We supply desk sets to offices and schools and want to add a mini stapler small enough for a pencil case.
People will press it on a desk or squeeze it in one hand, and we plan to sell 500,000 a year.

1. It fastens up to 10 sheets of 80 g/m² paper in one press, with the staple's legs folded inward underneath.
2. It takes standard 26/6 staples: 12.7 mm wide outside, 6 mm legs, 0.4 mm wire, 0.5 mm pitch. It holds a glued strip of 50, 25 mm long.
3. It feeds itself down to the last staple.
4. A thumb push of 150 N at most is enough for the full stack.
5. It can place a staple at least 22 mm in from the edge of the sheet. At rest, the opening for paper is at least 6 mm at the staple.
6. At rest it is no more than 75 mm long, 32 mm wide and 45 mm high. It weighs no more than 50 g.
7. Refilling needs no tools and leaves no loose parts. The stapler stays ready for loading by itself, without being held.
8. It stays shut in use, even if the thumb slips off at the bottom of a press.
9. A 150 N squeeze in the hand, with the fingers anywhere along the underside, leaves no permanent bend.
10. It lasts 20,000 staples and 400 refills.
11. It is used indoors. Surfaces that people touch must not rust, and the underside must not scratch a desk.

---

**What one press has to do**

I size for 12 sheets, 1.2 mm thick, to keep a margin over the 10 asked for. I take 120 N at the staple for that stack, a figure to confirm by test. After 0.4 mm of crown and 1.2 mm of paper, each leg has 4.4 mm left to fold. Two legs need 8.8 mm under a 12.7 mm crown, so they can lie end to end.

The press has an order: clamp the paper, shear one staple from the strip, push it through and turn its legs. The anvil takes 120 N from the staple, and about 150 N once the blade bottoms under a thumb right above it. The other loads are 150 N from the thumb anywhere on top, and 150 N from fingers under the middle of the base.

**Length, lever and the hinge's height**

A cap, a staple magazine and a base share one hinge pin, 49 mm behind the staple. The thumb also works against a 10 N spring 24 mm from the pin, so it must press at least (120 × 49 + 10 × 24) / 150 = 41 mm from the pin. That is within 8 mm of the blade. Using the full 75 mm of length would move the hinge back 10 mm but widen this zone by only 2 mm, so I keep the short body.

On a plain dome the thumb could settle at mid-length, 25 mm from the pin, and would need 245 N. So the cap has a thumb dish, 11 mm across and centred 47.5 mm from the pin. Its rim is raised, which leaves 1.5 mm of the 1.9 mm roof under the dish.

Staples could load from a rail drawn out at the rear, or from above. A rear rail needs the pin above the 6 mm staples, at least 7.2 mm over the magazine floor. The blade's tip would then end 8 mm below the pin and swing 8² / (2 × 49) = 0.65 mm fore and aft, nearly all of the exit slit. Loading from above lets the pin cross the channel 3.5 mm over the floor, near the middle of the stroke. The swing falls to 4.3² / 98 = 0.19 mm.

The pin stands 11.1 mm above the desk, so the magazine lies level on 12 sheets.

**One steel piece from anvil to hinge**

A plastic base with a steel anvil insert would also work, but the insert's fit would add to the staple's sideways error. I use one 1 mm DC01 plate with the anvil and both hinge ears. The ears are 14.9 mm apart and guide the 14.6 mm magazine.

The clinch grooves are 0.9 mm deep and end 6.9 mm from the centre line. A leg's outer face should land at 6.35 mm. The plate is case hardened for wear and for the squeeze in the hand. An ABS shell below keeps steel off desk and palm, with ribs at the anvil's foot.

**Sending out one staple at a time**

The magazine is a 0.8 mm DC01 channel, 13 mm wide inside. Its walls fold in at the nose as staple stops, and its floor ends 0.7 mm behind them. The first staple is driven out through this slit. The second starts 0.5 mm back, so the floor carries only its rear 0.2 mm.

The blade is 12.6 × 0.4 mm tempered C45, thin enough to miss the second staple. A window leaves two legs 3.1 mm wide. As a pinned column 14 mm long, they buckle at about 345 N. At 0.3 mm thick that would be about 145 N, too close to 120 N.

**Clamp first, then drive**

Two coil springs set the order. The cap spring starts at about 6.3 N, 24 mm from the pin, or 150 N mm. The return spring under the magazine reaches only 5.1 N × 12.3 mm = 63 N mm. So cap and magazine go down together until the nose clamps the paper, and only then does the cap spring yield and the blade run its 8.1 mm.

**Feeding and refilling with the same spring**

A compression spring behind the pusher loses on room. With a 25 mm strip and a 17 mm pusher, only about 6 mm is left ahead of the pin. Instead, an extension spring runs above the acetal pusher to a cover frame under the cap. At 0.077 N/mm it pulls with 0.6 N when empty (7.3 mm of stretch) and 2.5 N when full (32 mm).

When the top swings back 115 degrees, the spring's front end passes behind the pusher and draws it back. Its line of pull also passes about 1 mm beyond the pin, which holds the top open together with its weight.

The frame is 0.6 mm C45. Two spring fingers latch it into the magazine. Each bends 0.4 mm over 13.5 mm, a strain of 1.5 × 0.6 × 0.4 / 13.5² = 0.2%, or about 415 MPa. Soft steel would take a set, so the frame is spring tempered.

**Processes at 500,000 a year**

- **Plate:** blanked, formed and pierced in a press tool, case hardened and chrome plated. The anvil's sides slope and the bends are round.
- **Magazine, frame and driver:** progressive dies. Frame and driver are formed soft, then tempered and nickel plated. The magazine is chrome plated.
- **Shell, cap and pusher:** injection moulded. Shell and cap are ABS, with side cores for the hinge holes. The pusher needs no side core.
- **Hinge pin:** cold headed from C10C wire, with a hollow tail to rivet.
- **Bought parts:** the three coil springs, in spring steel.

**Putting it together**

1. Lay the plate in the shell and heat stake two studs.
2. Stand the return spring on its peg.
3. Snap the pusher into the magazine and set both between the ears.
4. Stake the driver into the cap, add the cap spring and hook in the frame.
5. Loop the feed spring on the pusher and lower the top.
6. Hold the top down in a nest, push the pin through and roll its tail over.
7. Open the top, hook the feed spring to the frame, shut it and fire test staples.

**Check against the brief**

1. **10 sheets, legs folded in: to be tested.** Play can put a staple 0.5 mm off sideways: 0.35 mm at the nose and 0.15 mm in the channel. A pin askew in its ear brings this to almost 0.6 mm, right at the groove's rim. Before release the grooves must end further out, by a margin still to be worked out.
2. **26/6 strip of 50: met.** The pusher travels 26 mm for a 25 mm strip.
3. **Last staple: met.** The pusher stops 0.3 mm from the nose stops, less than one 0.4 mm wire.
4. **150 N thumb push: to be tested,** along with the 120 N at the staple. At the rear edge of the thumb dish, 42 mm from the pin, the push is (120 × 49 + 10 × 24) / 42 = 146 N. More than 41 mm from the pin 150 N is enough; a push centred more than 1 mm behind the dish still needs more.
5. **Reach and opening: met.** Paper goes in about 25 mm, and the opening is 7.7 mm. An error of 0.1 mm at the magazine's tail stop moves the opening by 0.8 mm, so that stop must be true within 0.2 mm to keep the 6 mm.
6. **Size: met,** at about 65 × 27.4 × 39 mm. **Mass: to be weighed,** estimated at 40 g.
7. **Refilling: met.** Nothing comes loose and the top stays open.
8. **Staying shut: missed.** The latch relies on friction, and an oiled one may spring open when the thumb slips. Before release, the fingers' catches need steeper ends that hold the cap's rebound without friction, at an angle still to be worked out and tested with the latch oiled. The top then needs a release to press, since the cap lifts the frame by its front tongue, which a harder pull would overbend.
9. **Squeeze in the hand: to be tested.** I estimate 490 MPa in the plate with 150 N at mid-length, which only its hard case can carry: soft DC01 yields at 280 MPa at most. The case depth and the core's strength have to be worked out first; if they fall short, the plate must be thicker.
10. **Life: to be tested.** The frame's front tongue bends at each opening. I estimate at least 9,000 openings before a crack, against 400 refills. Wear and fatigue over 20,000 staples aren't worked out yet.
11. **Rust: missed.** The sheet steel and the pin are plated, but the springs inside are bare. Fingers can reach the feed spring at each refill, so it must change to plated or stainless wire. **Desk: met,** since only ABS touches it.

The model doesn't yet have the longer clinch grooves, the steeper catch ends, the release for the top or the plated or stainless feed spring.

design.py (build123d, millimetres) builds the pieces and their assembly, and ends with product, the parts list, where each made piece names the folder of its shop programs. Its other words: bodies: what moves as one, the first standing still; joins: how the copies of a body hold; joints: a tree, each at 0 in the pose drawn; after: joints that move first; holds_by: the pair that keeps a setting, or hand, or load; stops: copies that meet at the end of a range; followers: pushed along until they touch; springs: their two ends; order: each copy with the way it comes from, and how far; show: about six seconds of the product at work; set: formed after fitting; limbs: a latch, tab or flap that bends as part of its piece; yearly: how many are made in a year; spec: the ratings, loads, sizes and flows of such a product; turn: leaves its place by turning.

FILE: design.py
from math import atan, comb, cos, degrees, dist, radians, sin, tan

from build123d import *


# Outlines are lists of corners, (u, v) or (u, v, radius). The pieces that swing have their origin on the hinge.


def turned(y, z, angle):
    """A point (y, z), lifted about the hinge."""
    a = radians(angle)
    return y * cos(a) + z * sin(a), z * cos(a) - y * sin(a)


# Hinge and movements
REACH, STACK = 49, 1.2  # staple line to hinge; 12 sheets, on which the magazine lies level
PIN_D, PIN_TAIL, PIN_HEAD, PIN_BORE, CLINCH = 2.4, 1.8, (3, 0.9), 1.1, (2.8, 0.5)  # semi-tubular shoulder rivet
PIN_POINT, PIN_CONE = (0.2, 0.5), (PIN_D - PIN_TAIL) / 2  # point and coned shoulder draw the holes into line
LIFT, CAP_TILT = 7.7, 12  # magazine and cap at rest
DRIVE, OPEN, FEED = 9.5, 115, 26  # stroke of the cap, swing of the top, travel for 50 staples
RISE = CAP_TILT - LIFT  # the cap over the magazine at rest
SHEET, DRAFT, PLAY, FIT, RIB_T = 0.8, 1, 0.2, 0.1, 1
PIN_HOLE, EAR_HOLES = PIN_D + FIT, (PIN_D + FIT, PIN_TAIL + FIT)  # the shoulder seats on the right ear

# Magazine
CHANNEL, LEG, SLIT = 13, 6, 0.7  # for 26/6 staples
NOSE_GAP, BEND_R = 4.2, 0.4
FLOOR, MAG_TAIL = -3.5, 6  # the hinge lies near the middle of the blade's stroke
UNDER, FLOOR_EDGE = FLOOR - SHEET, -REACH + SLIT
LEDGE, NOSE_TOP = FLOOR + 10.2, FLOOR + 12.2  # the tongue rests on the ledge; the blade swings in behind the top
LATCH_Y, LATCH_TOP, LATCH_W, LATCH_H = -44, FLOOR + 9.1, 3.2, 1.2  # window for the frame's catch
LIP_W, LIP_L, LIP_R, FLARE = 4, 2.3, 0.8, 12  # lead-in: the top latches with less force than the cap spring passes on
WALL_TOP, LIP_RELIEF = LATCH_TOP + 2 * SHEET, LATCH_Y - LIP_W / 2 - 1.2
WALL = [(MAG_TAIL, FLOOR + 1, 0.5), (2.4, 4, 3), (LATCH_Y + LIP_W / 2, WALL_TOP), (LIP_RELIEF, WALL_TOP, 0.4), (LIP_RELIEF, NOSE_TOP, 0.4)]
STOP = [(NOSE_GAP / 2, UNDER, 0.5), (CHANNEL / 2 - BEND_R, UNDER, 0.6)]
NOTCH = [(3.4, LEDGE, 0.3), (3.9, NOSE_TOP)]
SLOT_Z, SLOT_W = FLOOR + 4.2, 2
DIMPLE_Y, DIMPLE_D, DIMPLE_H = -12, 2.4, 0.6  # seat of the return spring

# Base plate
PLATE_T, PLATE_Z, PLATE_R = 1, 3.3, 0.8
ANVIL_Y, ANVIL_L, ANVIL_W, ANVIL_H, ANVIL_SLOPE, ANVIL_R = 0.3, 15.8, 5, 1.3, 35, 0.4
PLATE_TOP, ANVIL_TOP = PLATE_Z + PLATE_T, PLATE_Z + PLATE_T + ANVIL_H
PIN_Z, TAIL_Y, THROAT = ANVIL_TOP + STACK - UNDER, REACH + 6.5, 26.5  # the paper stops at the ears
STEP_Y, STEP_R, STEP_H = REACH + 4, (2.5, 1), PIN_Z + turned(MAG_TAIL, UNDER, LIFT)[1] - PLATE_TOP  # the magazine's tail stops on it
EAR_PLAY = 0.3  # in all; the ears guide the magazine from the throat to its tail
EAR_IN = (CHANNEL + EAR_PLAY) / 2 + SHEET
EAR_X, EAR_Y, FLANGE_Y, APRON_Y, TAPER = EAR_IN + PLATE_T, 28.5, 9.5, -4.7, tan(radians(6.5))
FLANGE_X, APRON_X = (EAR_X + (EAR_Y - y) * TAPER for y in (FLANGE_Y, APRON_Y))
TAB_W, TAB_L, TAB_Y, RELIEF_R = 5, 2, -6, 0.7
PLATE = [(0, APRON_Y - 2, 38), (APRON_X, APRON_Y, 5.5), (EAR_X, EAR_Y, 30), (EAR_X, TAIL_Y - 0.3)]
TROUGH = [(19, -13.5), (FLANGE_X, FLANGE_Y), PLATE[2], (EAR_X, TAIL_Y + 8)]  # the flanges run out beside the anvil
EAR = [(-10, 0), (TAIL_Y, 0), (TAIL_Y, PIN_Z - 3), (REACH + 3, PIN_Z + 3.8, 3.5), (THROAT + 3.5, PIN_Z + 0.8, 3),
       (THROAT, ANVIL_TOP, 2), (FLANGE_Y + 0.3, ANVIL_TOP, 0.6), (FLANGE_Y - 0.3, PLATE_TOP + 0.2),
       (4.5, PLATE_TOP + 0.2), (3, PIN_Z), (-10, PIN_Z)]
GROOVE_X, GROOVE_R, GROOVE_ROUND, GROOVE_DEPTH = 4.8, (3, 10), 1.5, 0.9  # turns in a 26/6 leg that lands 0.5 off its place
STUD_Y, STUD_D, STUD_HEAD, STUD_PIP = 10, 2.2, (4.7, 0.7), (0.6, 0.2)
REAR_STUD_Y, STUD_SLOT = 44, 3  # a second stud holds the shell to the plate against the return spring
PIN_GRIP = PIN_HEAD[1] + PLAY + 2 * EAR_X  # the pin's head stays clear of the left ear
PIN_SHOULDER = PIN_GRIP - PLATE_T + FIT / 2
CLOSE = LIFT + degrees(atan(STACK / -FLOOR_EDGE))  # nose on the anvil

# Cover frame
FRAME_T, FRAME_R, FRAME_X = 0.6, 0.9, 6.35
WEB_FRONT, FRAME_BACK, FRAME_LOW, FRAME_TOP = -REACH + 2, -7.5, FLOOR + LEG + 0.4, LEDGE + FRAME_T
FINGER_ROOT, FINGER_TOP, ROOT_R = -30.5, LEDGE - FRAME_R, 0.9  # the slots between web and fingers end round
CATCH_W, CATCH_L, CATCH_ANGLE = 2.4, 0.85, 30  # a tab on each finger; its end holds in the window at 60 degrees
CATCH_Z = LATCH_TOP - (CATCH_L + (FRAME_X + FRAME_R - CHANNEL / 2) * sin(radians(CATCH_ANGLE))) / cos(radians(CATCH_ANGLE))
CATCH_CUT = [(LATCH_Y + s * (CATCH_W / 2 + 0.8), z, 0.3) for s, z in ((1, FINGER_TOP), (1, CATCH_Z), (-1, CATCH_Z), (-1, FINGER_TOP))]
GUIDE = [(-REACH + 1.1, FINGER_TOP, 0.3), (-REACH + 0.8, FRAME_LOW, 0.3)]  # the fingers' ends guide the blade from behind
HEEL = [(*turned(y, FLOOR + 0.07, -OPEN), r) for y, r in ((3.5, 3), (MAG_TAIL, 0.5))]  # lands on the magazine's floor
FRAME_SIDE = [*GUIDE, (-4.5, FRAME_LOW, 1), (-2.4, -2.7, 2), (3, -2.7, 2.4), *HEEL, (FRAME_BACK + 1.2, FINGER_TOP, 1)]
WEB_X, TONGUE_X, TONGUE_Y = FRAME_X - FRAME_T - FRAME_R, 3, -REACH - 1
WEB = [(WEB_X, FINGER_ROOT), (WEB_X, WEB_FRONT, 0.5), (TONGUE_X, WEB_FRONT, 0.3), (TONGUE_X, TONGUE_Y, 0.8)]
CURL_Y, CURL_W, CURL_R, CURL_ANGLE, CURL_END, CURL_CUT = -45.6, 1.4, 1.7, 150, 0.3, (3, 6.4)
BOSS_Y, BOSS_D, BOSS_H = -24, 4, 0.9  # seat of the cap spring

# Driver: blade and seat are one strip
BLADE_T, BLADE_W, BLADE_R, BLADE_CORNER, TIP_Z = 0.4, 12.6, 0.6, 0.2, FLOOR + LEG + 1.3  # for 26/6 staples
RAKE = 6  # the flat blade keeps its tip on the stops, and lies along them in the slit
BLADE_FREE = 1  # it is sprung against the stops
SEAT_Z, SEAT_END, POSTS, POST_D, POST_HEAD = 14.4, -33.2, (-43.5, -39.5, -35.5), 2, (3.4, 0.9)
TIP, SEAT_MID = turned(-REACH + BLADE_T / 2, TIP_Z, -RISE), SEAT_Z - BLADE_T / 2
KNEE = (TIP[0] + (SEAT_MID - TIP[1]) * tan(radians(RAKE)), SEAT_MID)
WINDOW_W, WINDOW_TOP = 2 * (TONGUE_X + PLAY), FRAME_TOP - UNDER + 2 * PLAY  # up from the tip
WINDOW_LOW = (LEDGE - TIP_Z) / cos(radians(RAKE + RISE))  # meets the tongue at rest

# Pusher: as wide and high as a 26/6 staple
PUSHER_W, PUSHER_T, KEEL_W, KEEL_H, SKID_W = 12.6, 1.1, 1.7, 1.1, 3.6
PUSHER_Y, PUSHER_NOSE = -REACH + 0.3, 0.6  # it holds the last staple on the stops; empty, the blade slides it back by its chamfer
PUSHER_TOP, PUSHER_UNDER = FLOOR + LEG, FLOOR + LEG - PUSHER_T
BRIDGE_L, PUSHER_L, TAIL_W, LUG_L, LUG_H, LUG_OUT = 7, 17, 6, 3.6, 1.4, 0.8
HOOK_Y, HOOK_BACK, HOOK_END, HOOK_LOW, HOOK_IN, HOOK_TOP = 24.7, 26, 27.9, 3.4, 4.6, 5.7  # open downward
KEEL = [(0, PUSHER_UNDER - KEEL_H), (PUSHER_L, PUSHER_UNDER - KEEL_H), (PUSHER_L + 3.5, PUSHER_UNDER),
        (HOOK_BACK, PUSHER_UNDER), (HOOK_BACK, HOOK_IN, 0.3), (HOOK_BACK + 1, HOOK_IN, 0.3), (HOOK_BACK + 1, HOOK_LOW),
        (HOOK_END, HOOK_LOW), (HOOK_END, HOOK_TOP, 0.6), (HOOK_Y + 0.1, HOOK_TOP, 1), (HOOK_Y, PUSHER_TOP), (0, PUSHER_TOP)]
SLOT_Y = (PUSHER_Y + PUSHER_L - LUG_L, PUSHER_Y + PUSHER_L + FEED)

# Springs: wire, outside diameter, active coils, free length
FEED_SPRING, RETURN_SPRING, CAP_SPRING = (0.3, 3.5, 32, 15), (0.45, 5, 4, 9.5), (0.6, 8, 3.5, 15.5)
FEED_FROM, FEED_TO = (CURL_Y + CURL_R - 0.5, LEDGE - CURL_R - 0.1), (PUSHER_Y + HOOK_BACK + 0.6, HOOK_IN - PLAY)  # loops in curl and hook
CAP_L = SEAT_Z / cos(radians(RISE)) - FRAME_TOP - (BOSS_Y + CAP_SPRING[1] / 2) * tan(radians(RISE))

# Base shell
SHELL = [(0, -10.1, 24), (12.2, -7, 8), (13.8, 12, 50), (10.8, 31, 40), (10.6, TAIL_Y, 2.6)]
SHELL_PART, SHELL_FLOOR, RIM_R, FOOT_R, FOOT_SLOPE = 1.2, 1.7, 2.3, 0.8, 20
CHEEK = [(-12, SHELL_PART), (TAIL_Y + 1, SHELL_PART), (TAIL_Y + 1, PIN_Z - 4), (REACH + 5, PIN_Z + 7.8, 6),
         (THROAT + 5, PIN_Z + 1.3, 5), (THROAT, ANVIL_TOP, 5), (-12, PLATE_TOP)]  # its top lies two head diameters from the pin
CHEEK_HOLE = PIN_HEAD[0] + 1  # room for the pin's head and the riveting tools
SHELL_RIBS, PEG_D, PEG_H, PEG_HOLE = (-4, ANVIL_Y, 5, 24, REAR_STUD_Y), 3.6, 1, 6
PEG_Y = REACH + turned(DIMPLE_Y, UNDER, LIFT / 2)[0]
RETURN_L = PIN_Z - SHELL_FLOOR + UNDER / cos(radians(LIFT)) + (REACH - PEG_Y - RETURN_SPRING[1] / 2) * tan(radians(LIFT))

# Cap: dome and hollow are Bezier blends of rows (height over the crease, front, back, half width, share of the oval plan)
CREASE, SKIRT, SKIRT_IN = 6.1, 4.2, 1
BOXY = [(0, 0), (0.45, 0.01), (0.78, 0.04), (0.96, 0.1), (1, 0.2), (0.93, 0.5), (0.81, 0.85), (0.62, 0.975), (0, 1)]
OVAL = [(0, 0), (0.4, 0.02), (0.72, 0.08), (0.93, 0.17), (1, 0.3), (0.88, 0.58), (0.55, 0.84), (0.27, 0.96), (0, 1)]
DOME = [(0, -57, 8, 13.7, 0), (5.5, -56.6, 6, 13.4, 0), (11.8, -55, -10, 13.6, 0.8), (11.9, -49, -31, 13.8, 1), (11.9, -40, -40, 0, 1)]
ROOM = [(0, -55.2, 6.2, 11.9, 0), (4.8, -54.9, 3.5, 11.6, 0), (10, -53.6, -12, 11.9, 0.8), (10, -48.5, -31.5, 12.8, 1), (10, -40, -40, 0, 1)]
TAIL = [turned(TAIL_Y - REACH + 0.5, z, -OPEN - CAP_TILT) for z in (0, -5, -8)]  # clears shell and desk when open
CAP_SIDE = [(-58, CREASE - SKIRT), TAIL[0], TAIL[2], turned(30, -12, -OPEN - CAP_TILT), (-58, 30)]
CAP_RIB_X, CAP_LUG_T, CAP_LUG_R, CAP_PEG = 4.8, 1.3, 2.9, (5.2, 1.2)
CAP_LUG = [(-8.3, 15), (-3.4, -CAP_LUG_R, 2.6), (4.8, -CAP_LUG_R, 2.6), (TAIL[1][0], 6.5), *TAIL[1:], (TAIL[2][0], 15)]
BEAM_Y, BEAM_Z = (SEAT_END + 0.8, SEAT_END + 3.8), 11  # deep ribs from wall to wall, for a thumb behind the dish
BOLSTER_Y, BOLSTER_T = KNEE[0] + BLADE_R + BLADE_T / 2, 1.4  # flat seat over the blade
DISH_Y, DISH_Z, DISH_TILT = -47.5, CREASE + 12, 10  # thumb dish: keeps the push more than 41 mm from the hinge
DISH_D, DISH_FOOT, DISH_R, DISH_DEPTH = 11, 3, 14, 0.8  # its rim stands proud, to spare the roof

LOW, SIDES = (Align.CENTER, Align.CENTER, Align.MIN), (-1, 1)


def both(half):
    """A whole outline from its right half."""
    return half + [(-u, *rest) for u, *rest in reversed(half) if u]


def outline(corners):
    """A face with rounded corners."""
    face = Face(Wire.make_polygon([c[:2] for c in corners]))
    for u, v, r in (c for c in corners if len(c) == 3):
        face = face.fillet_2d(r, [face.vertices().sort_by_distance((u, v))[0]])
    return face if face.normal_at().Z > 0 else -face


def across(corners, start=-20, width=40):
    """A side outline (y, z), drawn out along x."""
    return Solid.extrude(Plane.YZ.offset(start) * outline(corners), (width, 0, 0))


def stud(d, grip, head, staked):
    """A stud along z: with its head, or straight and of the same volume."""
    if staked:
        return Solid.make_cylinder(d / 2, grip) + Pos(0, 0, grip) * Solid.make_cylinder(head[0] / 2, head[1])
    return Solid.make_cylinder(d / 2, grip + head[1] * (head[0] / d) ** 2)


def emboss(d, h, at, way):
    """A round emboss with walls at 45 degrees."""
    return Solid.make_cone(d / 2 + h, d / 2, h, Plane(at, z_dir=way))


def bent(start, way, t, r, angle, end):
    """The section of a tab that bends clockwise and runs on straight."""
    with BuildSketch() as section:
        with BuildLine():
            bend = JernArc(start, way, r + t / 2, -angle)
            Line(bend @ 1, bend @ 1 + (bend % 1) * end)
        trace(line_width=t)
    return section.sketch


def make_base_shell(staked=True):
    plan = Pos(0, 0, SHELL_PART) * outline(both(SHELL))
    studs = [(0, STUD_Y), (0, REAR_STUD_Y)]
    with BuildPart() as shell:
        extrude(plan, 20, taper=DRAFT)
        add(across(CHEEK), mode=Mode.INTERSECT)
        fillet(shell.edges().filter_by_position(Axis.Z, PLATE_TOP, PIN_Z).sort_by(Axis.Y)[0], RIM_R)  # runs on round the rim
        extrude(plan, -SHELL_PART, taper=FOOT_SLOPE)
        fillet(shell.edges().group_by(Axis.Z)[0], FOOT_R)
        with BuildPart(mode=Mode.SUBTRACT) as pocket:
            with BuildSketch(Plane.XY.offset(SHELL_FLOOR)):
                add(outline(both(PLATE[:-1] + [(EAR_X, TAIL_Y + 2)])))
                offset(amount=PLAY / 2)
            extrude(amount=20, taper=-DRAFT / 2)
            with BuildSketch(Plane.XY.offset(SHELL_FLOOR)):  # ribs and bosses that carry the plate
                with Locations([(0, y) for y in SHELL_RIBS]):
                    Rectangle(30, RIB_T)
                with Locations(studs):
                    Circle((STUD_D + RIB_T) / 2)
            extrude(amount=PLATE_Z - SHELL_FLOOR, mode=Mode.SUBTRACT)
            with Locations((0, TAIL_Y, SHELL_FLOOR)):  # back wall under the plate's step
                Box(30, 2 * SHELL_FLOOR, PLATE_Z + STEP_H - SHELL_FLOOR, align=LOW, mode=Mode.SUBTRACT)
            fillet(pocket.edges().group_by(Axis.Z)[0].filter_by(lambda e: e.center().Y < TAIL_Y), 0.4)
            with Locations((0, TAB_Y, PLATE_Z)):
                Box(TAB_W + 2 * PLAY, TAB_L + 2 * PLAY, 3, align=LOW)
        with Locations((0, PEG_Y, SHELL_FLOOR)):  # peg in the return spring
            Cylinder(PEG_D / 2, PEG_H, align=LOW)
        with Locations(Plane.XY.offset(PLATE_Z)), Locations(studs):
            add(stud(STUD_D, PLATE_T, STUD_HEAD, staked))
            if staked:  # the staking tool leaves a pip
                add(emboss(*STUD_PIP, (0, 0, PLATE_T + STUD_HEAD[1]), (0, 0, -1)), mode=Mode.SUBTRACT)
        with Locations(Plane.YZ * Pos(REACH, PIN_Z)):
            Hole(CHEEK_HOLE / 2)
    return shell.part


def pressing(inset):
    """All that lies over the plate's underside (inset 0) or over its top (inset PLATE_T)."""
    z, rest, slope = PLATE_Z + inset, PLATE_T - inset, radians(ANVIL_SLOPE)
    run, step = ANVIL_H / tan(slope) - rest * tan(slope / 2), STEP_Y + rest * tan(slope / 2)
    with BuildPart() as body:
        with BuildSketch():
            add(outline(both(TROUGH)))
            offset(amount=-inset)
        extrude(amount=20)
        add(across([(-20, 20), (-20, z), (step - STEP_H / tan(slope), z, STEP_R[0] + rest), (step, z + STEP_H, STEP_R[1] + inset),
                    (70, z + STEP_H), (70, 20)]), mode=Mode.INTERSECT)
        fillet(body.edges().group_by(Axis.Z)[0].filter_by(Axis.X, reverse=True), PLATE_R + rest)  # runs on up the step
        with BuildSketch(Plane.XY.offset(z)), Locations((0, ANVIL_Y)):  # anvil
            SlotOverall(ANVIL_L + 2 * run, ANVIL_W + 2 * run)
        extrude(amount=ANVIL_H, taper=90 - ANVIL_SLOPE, mode=Mode.SUBTRACT)
        foot, *_, top = body.edges(Select.LAST).group_by(Axis.Z)
        fillet(top, ANVIL_R + inset)
        fillet(foot, ANVIL_R + rest)
        with BuildPart():  # clinch grooves: a steep sweep where the leg lands, a long one toward the middle
            low, r = ANVIL_TOP - GROOVE_DEPTH, GROOVE_ROUND + rest
            with BuildSketch(Plane.YZ.offset(GROOVE_X)) as section, Locations((ANVIL_Y, low + GROOVE_ROUND)):
                Circle(r)
                Rectangle(2 * r, r, align=(Align.CENTER, Align.MIN), mode=Mode.SUBTRACT)
            revolve(section.sketch, Axis((GROOVE_X, 0, low + GROOVE_R[0]), (0, -1, 0)), 60)
            revolve(section.sketch, Axis((GROOVE_X, 0, low + GROOVE_R[1]), (0, 1, 0)), 25)
            split(bisect_by=Plane.XY.offset(z + ANVIL_H + PLAY), keep=Keep.BOTTOM)
            mirror(about=Plane.YZ)
    return body.part


def make_base_plate():
    with BuildPart() as plate:
        add(pressing(0))
        add(pressing(PLATE_T), mode=Mode.SUBTRACT)
        with BuildSketch():
            add(outline(both(PLATE)))
            with Locations((0, TAB_Y)):
                RectangleRounded(TAB_W, TAB_L, PLATE_T / 2)
            with Locations([(s * FLANGE_X, FLANGE_Y - 0.6) for s in SIDES]):
                Circle(RELIEF_R, mode=Mode.SUBTRACT)
            with Locations((0, REAR_STUD_Y)):  # a slot takes up the scatter of the studs' spacing
                SlotOverall(STUD_SLOT, STUD_D + PLAY, rotation=90, mode=Mode.SUBTRACT)
        extrude(amount=20, mode=Mode.INTERSECT)
        add(across(EAR), mode=Mode.INTERSECT)
        with Locations((0, STUD_Y)):
            Hole((STUD_D + PLAY) / 2)
        with Locations((0, PEG_Y)):  # room for the return spring
            Hole(PEG_HOLE / 2)
        for side, d in zip(SIDES, EAR_HOLES):
            with BuildSketch(Plane.YZ), Locations((REACH, PIN_Z)):
                Circle(d / 2)
            extrude(amount=side * CHANNEL, mode=Mode.SUBTRACT)
    return plate.part


def make_magazine():
    half = CHANNEL / 2
    with BuildPart() as magazine:
        with BuildSketch(Plane.XZ):  # channel
            add(outline(both([(half + SHEET, UNDER, BEND_R + SHEET), (half + SHEET, NOSE_TOP)])))
            add(outline(both([(half, FLOOR, BEND_R), (half, NOSE_TOP)])), mode=Mode.SUBTRACT)
        extrude(amount=REACH, both=True)
        add(across([(FLOOR_EDGE, UNDER), (MAG_TAIL, UNDER), *WALL, (FLOOR_EDGE, NOSE_TOP)]), mode=Mode.INTERSECT)
        with BuildSketch(Plane.XY.offset(FLOOR + BEND_R)):  # the walls turn in to stop the staples
            add(outline(both([(half + SHEET, -REACH - SHEET, BEND_R + SHEET), (half + SHEET, FLOOR_EDGE)])))
            add(outline(both([(half, -REACH, BEND_R), (half, FLOOR_EDGE)])), mode=Mode.SUBTRACT)
            Rectangle(NOSE_GAP, 3 * REACH, mode=Mode.SUBTRACT)
        extrude(amount=NOSE_TOP - FLOOR - BEND_R)
        with BuildSketch(Plane.XZ.offset(REACH)):  # the stops reach down in front of the slit
            add(outline([(STOP[0][0], 0), *STOP, (STOP[1][0], 0)]))
            mirror(about=Plane.YZ)
        extrude(amount=SHEET)
        with BuildSketch(Plane.XZ.offset(REACH)):  # notch for the tongue
            add(outline(both(NOTCH)))
        extrude(amount=SHEET, mode=Mode.SUBTRACT)
        with BuildPart() as lips:  # flared over the latch windows
            with BuildSketch(Plane.XZ.offset(-LATCH_Y)):
                add(bent((half + SHEET / 2, WALL_TOP), (0, 1), SHEET, LIP_R, FLARE, LIP_L))
            extrude(amount=LIP_W / 2, both=True)
            fillet(lips.faces().sort_by(Axis.Z)[-1].edges().filter_by(Axis.Y, reverse=True), SHEET / 2)
            mirror(about=Plane.YZ)
        with BuildSketch(Plane.YZ):  # pin hole, latch window and the pusher's slot
            Circle(PIN_HOLE / 2)
            with Locations((LATCH_Y, LATCH_TOP - LATCH_H / 2)):
                RectangleRounded(LATCH_W, LATCH_H, PLAY)
            with Locations((sum(SLOT_Y) / 2, SLOT_Z)):
                RectangleRounded(SLOT_Y[1] - SLOT_Y[0], SLOT_W, PLAY)
        extrude(amount=CHANNEL, both=True, mode=Mode.SUBTRACT)
        add(emboss(DIMPLE_D, DIMPLE_H, (0, DIMPLE_Y, UNDER), (0, 0, -1)))
        add(emboss(DIMPLE_D, DIMPLE_H, (0, DIMPLE_Y, FLOOR), (0, 0, -1)), mode=Mode.SUBTRACT)
    return magazine.part

def make_cover_frame():
    inner = FRAME_X - FRAME_T
    with BuildPart() as frame:
        with BuildSketch(Plane.XZ.offset(-FRAME_BACK)):  # channel; its edges keep the staples down
            add(outline(both([(FRAME_X, FRAME_LOW), (FRAME_X, FRAME_TOP, FRAME_R + FRAME_T)])))
            add(outline(both([(inner, FRAME_LOW), (inner, LEDGE, FRAME_R)])), mode=Mode.SUBTRACT)
        extrude(amount=FRAME_BACK - FINGER_ROOT)
        with BuildPart(mode=Mode.SUBTRACT):  # round ends of the slots, which the bends fan out
            for h in (FRAME_R / 2, FRAME_R + 2 * FRAME_T):
                with BuildSketch(Plane((WEB_X, FINGER_ROOT, FINGER_TOP), (0, 1, 0), (1, 0, 1)).offset(h)):
                    Circle(ROOT_R)
                    scale(by=(1, h / ROOT_R, 1))
            loft()
            mirror(about=Plane.YZ)
        with BuildSketch(Plane.XY.offset(LEDGE)):  # web and tongue
            add(outline(both(WEB)))
            with Locations((0, CURL_Y)):
                Rectangle(*CURL_CUT, align=(Align.CENTER, Align.MIN), mode=Mode.SUBTRACT)
        extrude(amount=FRAME_T)
        with BuildSketch(Plane.YZ):  # curl that keeps the feed spring's loop through the whole swing
            add(bent((CURL_Y, LEDGE + FRAME_T / 2), (1, 0), FRAME_T, CURL_R, CURL_ANGLE, CURL_END))
        extrude(amount=CURL_W / 2, both=True)
        add(emboss(BOSS_D, BOSS_H, (0, BOSS_Y, FRAME_TOP), (0, 0, 1)))
        add(emboss(BOSS_D, BOSS_H, (0, BOSS_Y, LEDGE), (0, 0, 1)), mode=Mode.SUBTRACT)
        with BuildPart():  # sides: a lug with a heel at the back; in front a finger that latches, and guides the blade
            add(across(FRAME_SIDE + CATCH_CUT, inner, FRAME_T))
            with BuildSketch(Plane.XZ.offset(-LATCH_Y)):
                add(bent((inner + FRAME_T / 2, CATCH_Z), (0, 1), FRAME_T, FRAME_R, CATCH_ANGLE, CATCH_L))
            extrude(amount=CATCH_W / 2, both=True)
            mirror(about=Plane.YZ)
        with Locations(Plane.YZ):
            Hole(PIN_HOLE / 2)
    return frame.part


def make_driver():
    blade = Pos(0, *TIP) * Rot(90 - RAKE, 0, 0)
    with BuildPart() as driver:
        with BuildSketch(Plane.YZ):
            with BuildLine():
                FilletPolyline(TIP, KNEE, (SEAT_END, SEAT_MID), radius=BLADE_R + BLADE_T / 2)
            trace(line_width=BLADE_T)
        extrude(amount=BLADE_W / 2, both=True)
        chamfer(driver.faces().sort_by(Axis.Z)[0].edges().filter_by(Axis.X, reverse=True), BLADE_CORNER)  # lead-in between the walls
        with BuildSketch(blade), Locations((0, (WINDOW_LOW + WINDOW_TOP) / 2)):
            RectangleRounded(WINDOW_W, WINDOW_TOP - WINDOW_LOW, PLAY)
        extrude(amount=1, both=True, mode=Mode.SUBTRACT)
        with Locations([(0, y) for y in POSTS]):
            Hole((POST_D + PLAY) / 2)
    return driver.part


def make_pusher():
    half, inner, z = PUSHER_W / 2, PUSHER_W / 2 - PUSHER_T, PUSHER_UNDER
    with BuildPart() as pusher:
        with BuildSketch(Plane.XY.offset(z)):  # bridge and tail; behind the bridge the legs can spring in
            add(outline(both([(half, 0), (half, PUSHER_L), (inner, PUSHER_L), (inner, BRIDGE_L, 0.5), (TAIL_W / 2, BRIDGE_L, 0.5), (TAIL_W / 2, HOOK_BACK, 1)])))
        extrude(amount=PUSHER_T)
        with BuildSketch(Plane.XY.offset(z)), Locations([(s * (half + inner) / 2, PUSHER_L / 2) for s in SIDES]):  # legs
            Rectangle(PUSHER_T, PUSHER_L)
        extrude(amount=FLOOR - z, taper=0.6)
        chamfer(pusher.edges().group_by(Axis.Z)[0].filter_by(Axis.Y).group_by(lambda e: abs(e.center().X))[-1], 0.3)
        with BuildSketch(Plane.XZ.offset(-PUSHER_L)):  # lugs with a lead-in
            add(outline([(half - 0.1, z - LUG_H), (half + LUG_OUT, z - 0.3), (half + LUG_OUT, z), (half - 0.1, z)]))
            mirror(about=Plane.YZ)
        extrude(amount=LUG_L)
        add(across(KEEL, -KEEL_W / 2, KEEL_W))
        chamfer(pusher.faces().sort_by(Axis.Y)[0].edges().sort_by(Axis.Z)[-1], PUSHER_NOSE)
        with BuildSketch(Plane.XZ.offset(-BRIDGE_L)):
            add(outline(both([(SKID_W / 2 - 0.05, FLOOR, SKID_W / 2 - 0.1), (SKID_W / 2, z)])))
        extrude(amount=PUSHER_T)
    return pusher.part


def ring(z, front, back, half, oval):
    """The cap's plan at one height."""
    plan = [(u + (p - u) * oval, v + (q - v) * oval) for (u, v), (p, q) in zip(both(BOXY), both(OVAL))]
    points = [(u * half, front + v * (back - front), CREASE + z) for u, v in plan]
    return Wire(Edge.make_spline(points, periodic=True, parameters=list(range(len(plan) + 1))))


def pebble(rows, drop, inset):
    """A dome over the crease, on a wall that drops from it and leans in by inset."""
    weights = [[comb(4, i) * (k / 10) ** i * (1 - k / 10) ** (4 - i) for i in range(5)] for k in range(10)]
    rings = [ring(*[sum(w * v for w, v in zip(ws, column)) for column in zip(*rows)]) for ws in weights]
    dome = Solid.make_loft(rings + [Vertex(0, rows[-1][1], CREASE + rows[-1][0])])
    _, front, back, half, _ = rows[0]
    return dome + Solid.make_loft([ring(-drop, front + inset, back - inset, half - inset, 0), ring(*rows[0])])


def make_cap(staked=True):
    room = pebble(ROOM, 10, -10 * tan(radians(DRAFT)))
    with BuildPart() as inside:
        with BuildSketch(Plane.XY.offset(SEAT_Z)):  # ribs that carry driver and spring
            with Locations([(0, y) for y in (*POSTS, BOSS_Y)]):
                Rectangle(2 * CAP_RIB_X, RIB_T)
            with Locations([(0, y) for y in POSTS]):
                Circle(POST_D / 2 + 0.3)
            with Locations((0, BOLSTER_Y)):
                Rectangle(BLADE_W, BOLSTER_T)
                with GridLocations(CAP_RIB_X, 0, 3, 1):
                    Rectangle(RIB_T, REACH - 10, align=(Align.CENTER, Align.MIN))
        extrude(amount=5, taper=-DRAFT / 2)
        with BuildSketch(Plane.XY.offset(BEAM_Z)), Locations([(0, y) for y in BEAM_Y]):
            Rectangle(30, RIB_T)
        extrude(amount=8, taper=-DRAFT / 2)
        with BuildSketch(Plane.XY.offset(SEAT_Z)), Locations((0, BOSS_Y)):  # cross in the cap spring
            Rectangle(CAP_PEG[0], RIB_T)
            Rectangle(RIB_T, CAP_PEG[0])
        extrude(amount=-CAP_PEG[1])
        with BuildPart():  # hinge lugs
            with BuildSketch(Plane.XY.offset(-CAP_LUG_R)), Locations([(s * CAP_RIB_X, 0) for s in SIDES]):
                Rectangle(CAP_LUG_T, 20)
            extrude(amount=18, taper=-DRAFT / 2)
            add(across(CAP_LUG), mode=Mode.INTERSECT)
            with Locations(Plane.YZ):
                Hole((PIN_D + PLAY) / 2)
        add(pebble([[(a + b) / 2 for a, b in zip(*rows)] for rows in zip(DOME, ROOM)], 10, 0), mode=Mode.INTERSECT)  # they end inside the wall
    dish = Pos(0, DISH_Y, DISH_Z) * Rot(DISH_TILT, 0, 0)
    with BuildPart() as rim:  # of the thumb dish
        Cone(DISH_D / 2 + 0.8, DISH_D / 2, DISH_FOOT, align=LOW)
        fillet(rim.edges().group_by(Axis.Z)[-1], 0.5)
    with BuildPart() as cap:
        add(pebble(DOME, SKIRT + PLAY, SKIRT_IN))
        add(dish * Pos(0, 0, -DISH_FOOT) * rim.part)
        with Locations(dish * Pos(0, 0, DISH_R - DISH_DEPTH)):
            Sphere(DISH_R, rotation=(90, 0, 0), mode=Mode.SUBTRACT)
        add(room, mode=Mode.SUBTRACT)
        add(across(CAP_SIDE), mode=Mode.INTERSECT)
        add(inside.part)
        with Locations([Location((0, y, SEAT_Z), (180, 0, 0)) for y in POSTS]):
            add(stud(POST_D, BLADE_T, POST_HEAD, staked))
    return cap.part


def make_hinge_pin(staked=True):
    with BuildPart() as pin:
        Cylinder(PIN_HEAD[0] / 2, PIN_HEAD[1], align=LOW)
        fillet(pin.edges().group_by(Axis.Z)[0], 0.4)
        Cylinder(PIN_D / 2, PIN_SHOULDER, align=LOW)
        chamfer(pin.edges().group_by(Axis.Z)[-1], PIN_CONE)
        Cylinder(PIN_TAIL / 2, PIN_GRIP, align=LOW)
        with BuildPart(Plane.XY.offset(PIN_GRIP), mode=Mode.PRIVATE) as clinch:  # the hollow end, rolled over the ear
            Cylinder(CLINCH[0] / 2, CLINCH[1], align=LOW)
            Hole(PIN_BORE / 2)
            fillet(clinch.edges().group_by(Axis.Z)[-1], 0.4)
        if staked:
            add(clinch.part)
        else:
            with BuildSketch(Plane.XY.offset(PIN_GRIP)) as tube:
                Circle(PIN_TAIL / 2)
                Circle(PIN_BORE / 2, mode=Mode.SUBTRACT)
            extrude(amount=clinch.part.volume / tube.sketch.area + PIN_POINT[0])
            end = pin.faces().sort_by(Axis.Z)[-1]
            chamfer(end.outer_wire().edges(), *PIN_POINT, reference=end)
    return pin.part


def coil(spring, length):
    wire, outer, *_ = spring
    with BuildPart() as tube:
        Cylinder(outer / 2, length, align=LOW)
        Hole(outer / 2 - wire)
    return tube.part


def make_feed_spring():
    return coil(FEED_SPRING, dist(FEED_FROM, FEED_TO))


def make_return_spring():
    return coil(RETURN_SPRING, RETURN_L)


def make_cap_spring():
    return coil(CAP_SPRING, CAP_L)


HINGE = Pos(0, REACH, PIN_Z)
LIFTED, RAISED = HINGE * Rot(-LIFT, 0, 0), HINGE * Rot(-CAP_TILT, 0, 0)

if __name__ == "__main__":
    assembly = Compound(children=[
        make_base_shell(),  # Base shell-1
        make_base_plate(),  # Base plate-1
        Pos(0, PEG_Y, SHELL_FLOOR) * make_return_spring(),  # Return spring-1
        LIFTED * make_magazine(),  # Magazine-1
        LIFTED * Pos(0, PUSHER_Y, 0) * make_pusher(),  # Pusher-1
        LIFTED * Plane((0, *FEED_FROM), (1, 0, 0), Vector(0, *FEED_TO) - (0, *FEED_FROM)).location * make_feed_spring(),  # Feed spring-1
        LIFTED * make_cover_frame(),  # Cover frame-1
        LIFTED * Pos(0, BOSS_Y, FRAME_TOP) * make_cap_spring(),  # Cap spring-1
        RAISED * make_driver(),  # Driver-1
        RAISED * make_cap(),  # Cap-1
        HINGE * Pos(EAR_X - PIN_GRIP, 0, 0) * Rot(0, 90, 0) * make_hinge_pin(),  # Hinge pin-1
    ])


def at(place, y, z, x=0):
    return list((place * Pos(x, y, z)).position)


def limb(name, of, a, b, root, axis, most, least=0):
    """What lies between the corners a and b of a piece springs about its root."""
    return {"name": name, "of": of, "box": [list(map(min, a, b)), list(map(max, a, b))], "at": root, "axis": axis, "range": [least, most]}


THUMB_N, STAPLE_N, STAPLE_T = 150, 120, 0.5  # to staple 12 sheets with a 26/6 staple
HANDS = dict(zip(("left", "right"), SIDES))
ON_PIN = {"type": "hinge", "at": at(HINGE, 0, 0)}
ALONG, UP = Vector(0, *turned(1, 0, LIFT)), Vector(0, *turned(0, 1, LIFT))

product = {
    "name": "Mini stapler",
    "yearly": 500000,
    "pieces": {
        "Base shell": {"folder": "base_shell", "material": "ABS", "finish": "#1c1d20 plastic", "set": True},
        "Base plate": {"folder": "base_plate", "material": "steel DC01", "finish": "chrome"},
        "Return spring": {"folder": "return_spring", "material": "spring steel", "finish": "steel"},
        "Magazine": {"folder": "magazine", "material": "steel DC01", "finish": "chrome"},
        "Pusher": {"folder": "pusher", "material": "acetal (POM)", "finish": "black plastic"},
        "Feed spring": {"folder": "feed_spring", "material": "spring steel", "finish": "steel"},
        "Cover frame": {"folder": "cover_frame", "material": "steel C45", "finish": "nickel"},
        "Cap spring": {"folder": "cap_spring", "material": "spring steel", "finish": "steel"},
        "Driver": {"folder": "driver", "material": "steel C45", "finish": "nickel"},
        "Cap": {"folder": "cap", "material": "ABS", "finish": "#1c1d20 plastic", "set": True},
        "Hinge pin": {"folder": "hinge_pin", "material": "cold-heading steel C10C", "finish": "nickel", "set": True},
    },
    "bodies": {"base": ["Base shell-1", "Base plate-1", "Hinge pin-1", "Return spring-1"], "magazine": ["Magazine-1"],
               "pusher": ["Pusher-1"], "frame": ["Cover frame-1", "Feed spring-1"], "cap": ["Cap-1", "Driver-1", "Cap spring-1"]},
    "joins": [["Base shell-1", "Base plate-1", "stake"],  # one stud ahead of the return spring, one behind it
              ["Hinge pin-1", "Base plate-1", "stake"],  # the right ear alone lies between shoulder and rolled end
              ["Cap-1", "Driver-1", "stake"]],  # the posts hold the driver; the bolster carries the stroke
    "joints": [
        {"name": "close", **ON_PIN, "on": "base", "moves": "magazine", "axis": [1, 0, 0], "range": [0, CLOSE]},
        {"name": "feed", "type": "slide", "on": "magazine", "moves": "pusher", "at": at(LIFTED, PUSHER_Y, 0), "axis": ALONG, "range": [0, FEED]},
        {"name": "open", **ON_PIN, "on": "magazine", "moves": "frame", "axis": [-1, 0, 0], "range": [0, OPEN],
         "after": {"feed": FEED},  # the feed spring draws the pusher back during the swing, not before it
         "holds_by": ["left finger", "Magazine-1"]},  # both fingers latch it shut; its weight and the feed spring, past centre, keep it open
        {"name": "drive", **ON_PIN, "on": "frame", "moves": "cap", "axis": [1, 0, 0], "range": [0, DRIVE],
         "after": {"close": CLOSE, "feed": STAPLE_T}},  # a staple, or else the blade itself, keeps the pusher back
    ],
    "stops": [
        {"joint": "close", "at": 0, "between": ["Magazine-1", "Base plate-1"]},
        {"joint": "close", "at": CLOSE, "between": ["Magazine-1", "Base plate-1"]},
        {"joint": "feed", "at": 0, "between": ["left leg", "Magazine-1"]},  # the lugs of both legs meet the ends of their slots
        {"joint": "feed", "at": FEED, "between": ["left leg", "Magazine-1"]},
        {"joint": "open", "at": 0, "between": ["tongue", "Magazine-1"]},
        {"joint": "open", "at": OPEN, "between": ["Cover frame-1", "Magazine-1"]},
        {"joint": "drive", "at": 0, "between": ["blade", "tongue"]},
        {"joint": "drive", "at": DRIVE, "between": ["blade", "Base plate-1"]},  # empty; in use it stops on the staple's crown
    ],
    "limbs": [
        limb("blade", "Driver-1", (-BLADE_W, -REACH - 1, -1), (BLADE_W, KNEE[0] + 1, SEAT_Z - 2), at(RAISED, KNEE[0], SEAT_Z - 2), [1, 0, 0], 0.9, -BLADE_FREE),
        limb("tongue", "Cover frame-1", (-5.3, TONGUE_Y - 1, 2), (5.3, FINGER_ROOT - PLAY, FRAME_TOP + 1), at(LIFTED, FINGER_ROOT, LEDGE + FRAME_T / 2), [-1, 0, 0], 5),
        *[limb(f"{hand} finger", "Cover frame-1", (s * 5.6, -REACH, 2), (s * 7, FINGER_ROOT - PLAY, FINGER_TOP + 0.1),
               at(LIFTED, FINGER_ROOT, CATCH_Z, s * (FRAME_X - FRAME_T / 2)), -s * UP, 2.4) for hand, s in HANDS.items()],
        *[limb(f"{hand} leg", "Pusher-1", (s * 5, BRIDGE_L + PLAY, UNDER), (s * 7.5, PUSHER_L + 1, PUSHER_TOP + 1),
               at(LIFTED, PUSHER_Y + BRIDGE_L, SLOT_Z, s * (PUSHER_W - PUSHER_T) / 2), s * UP, 6) for hand, s in HANDS.items()],
    ],
    "followers": [{"joint": "blade", "between": ["blade", "Magazine-1"], "toward": -1},
                  *[{"joint": f"{hand} finger", "between": [f"{hand} finger", "Magazine-1"], "toward": -1} for hand in HANDS]],
    "springs": [
        {"copy": "Return spring-1", "from": ["base", [0, PEG_Y, SHELL_FLOOR]], "to": ["magazine", [0, PEG_Y, SHELL_FLOOR + RETURN_L]]},
        {"copy": "Feed spring-1", "from": ["tongue", at(LIFTED, *FEED_FROM)], "to": ["pusher", at(LIFTED, *FEED_TO)]},
        {"copy": "Cap spring-1", "from": ["frame", at(LIFTED, BOSS_Y, FRAME_TOP)], "to": ["cap", at(LIFTED, BOSS_Y, FRAME_TOP + CAP_L)]},
    ],
    "order": [
        {"put": ["Base shell-1"]},
        {"put": ["Base plate-1"], "from": [0, 0, 1], "travel": 20},
        {"put": ["Return spring-1"], "from": [0, 0, 1], "travel": 20},
        {"group": "channel", "steps": [{"put": ["Magazine-1"]}, {"put": ["Pusher-1"], "from": UP, "travel": 15}]},
        {"put": ["@channel"], "from": [0, 0, 1], "travel": 20},
        {"put": ["Feed spring-1"], "from": UP, "travel": 15},  # looped on the hook; the other loop goes on the curl last, with the top open
        {"group": "top", "steps": [
            {"put": ["Cap-1"]}, {"put": ["Driver-1"], "from": [0, *turned(0, -1, CAP_TILT)], "travel": 25},
            {"put": ["Cap spring-1"], "from": -UP, "travel": 25},  # free until the frame swings down on it
            {"put": ["Cover frame-1"], "turn": {"at": at(LIFTED, *GUIDE[1][:2]), "axis": [-1, 0, 0], "angle": 15}, "path": [2.5 * ALONG, -20 * UP]}]},
        {"put": ["@top"], "from": UP, "travel": 25},
        {"put": ["Hinge pin-1"], "from": [-1, 0, 0], "travel": 30},  # a nest holds the top down on its springs
    ],
    "show": [
        {"move": {"close": CLOSE, "feed": STAPLE_T}, "seconds": 0.7}, {"move": {"drive": DRIVE}, "seconds": 0.7},
        {"move": {"drive": 0}, "seconds": 0.5}, {"move": {"close": 0}, "seconds": 0.5},
        {"move": {"open": OPEN, "feed": FEED}, "seconds": 1.8}, {"move": {"open": 0, "feed": 0}, "seconds": 1.8},
    ],
    "spec": {"size": [27.4, 65, None], "grams": 40,
             "work": [{"drive": "drive", "by": "hand", "out": "drive", "travel": DRIVE, "newtons": STAPLE_N * REACH}],
             "loads": [{"joint": "drive", "newtons": THUMB_N},
                       {"on": "Base plate-1", "newtons": STAPLE_N, "way": [0, 0, -1], "at": [0, ANVIL_Y, ANVIL_TOP]}]},
}
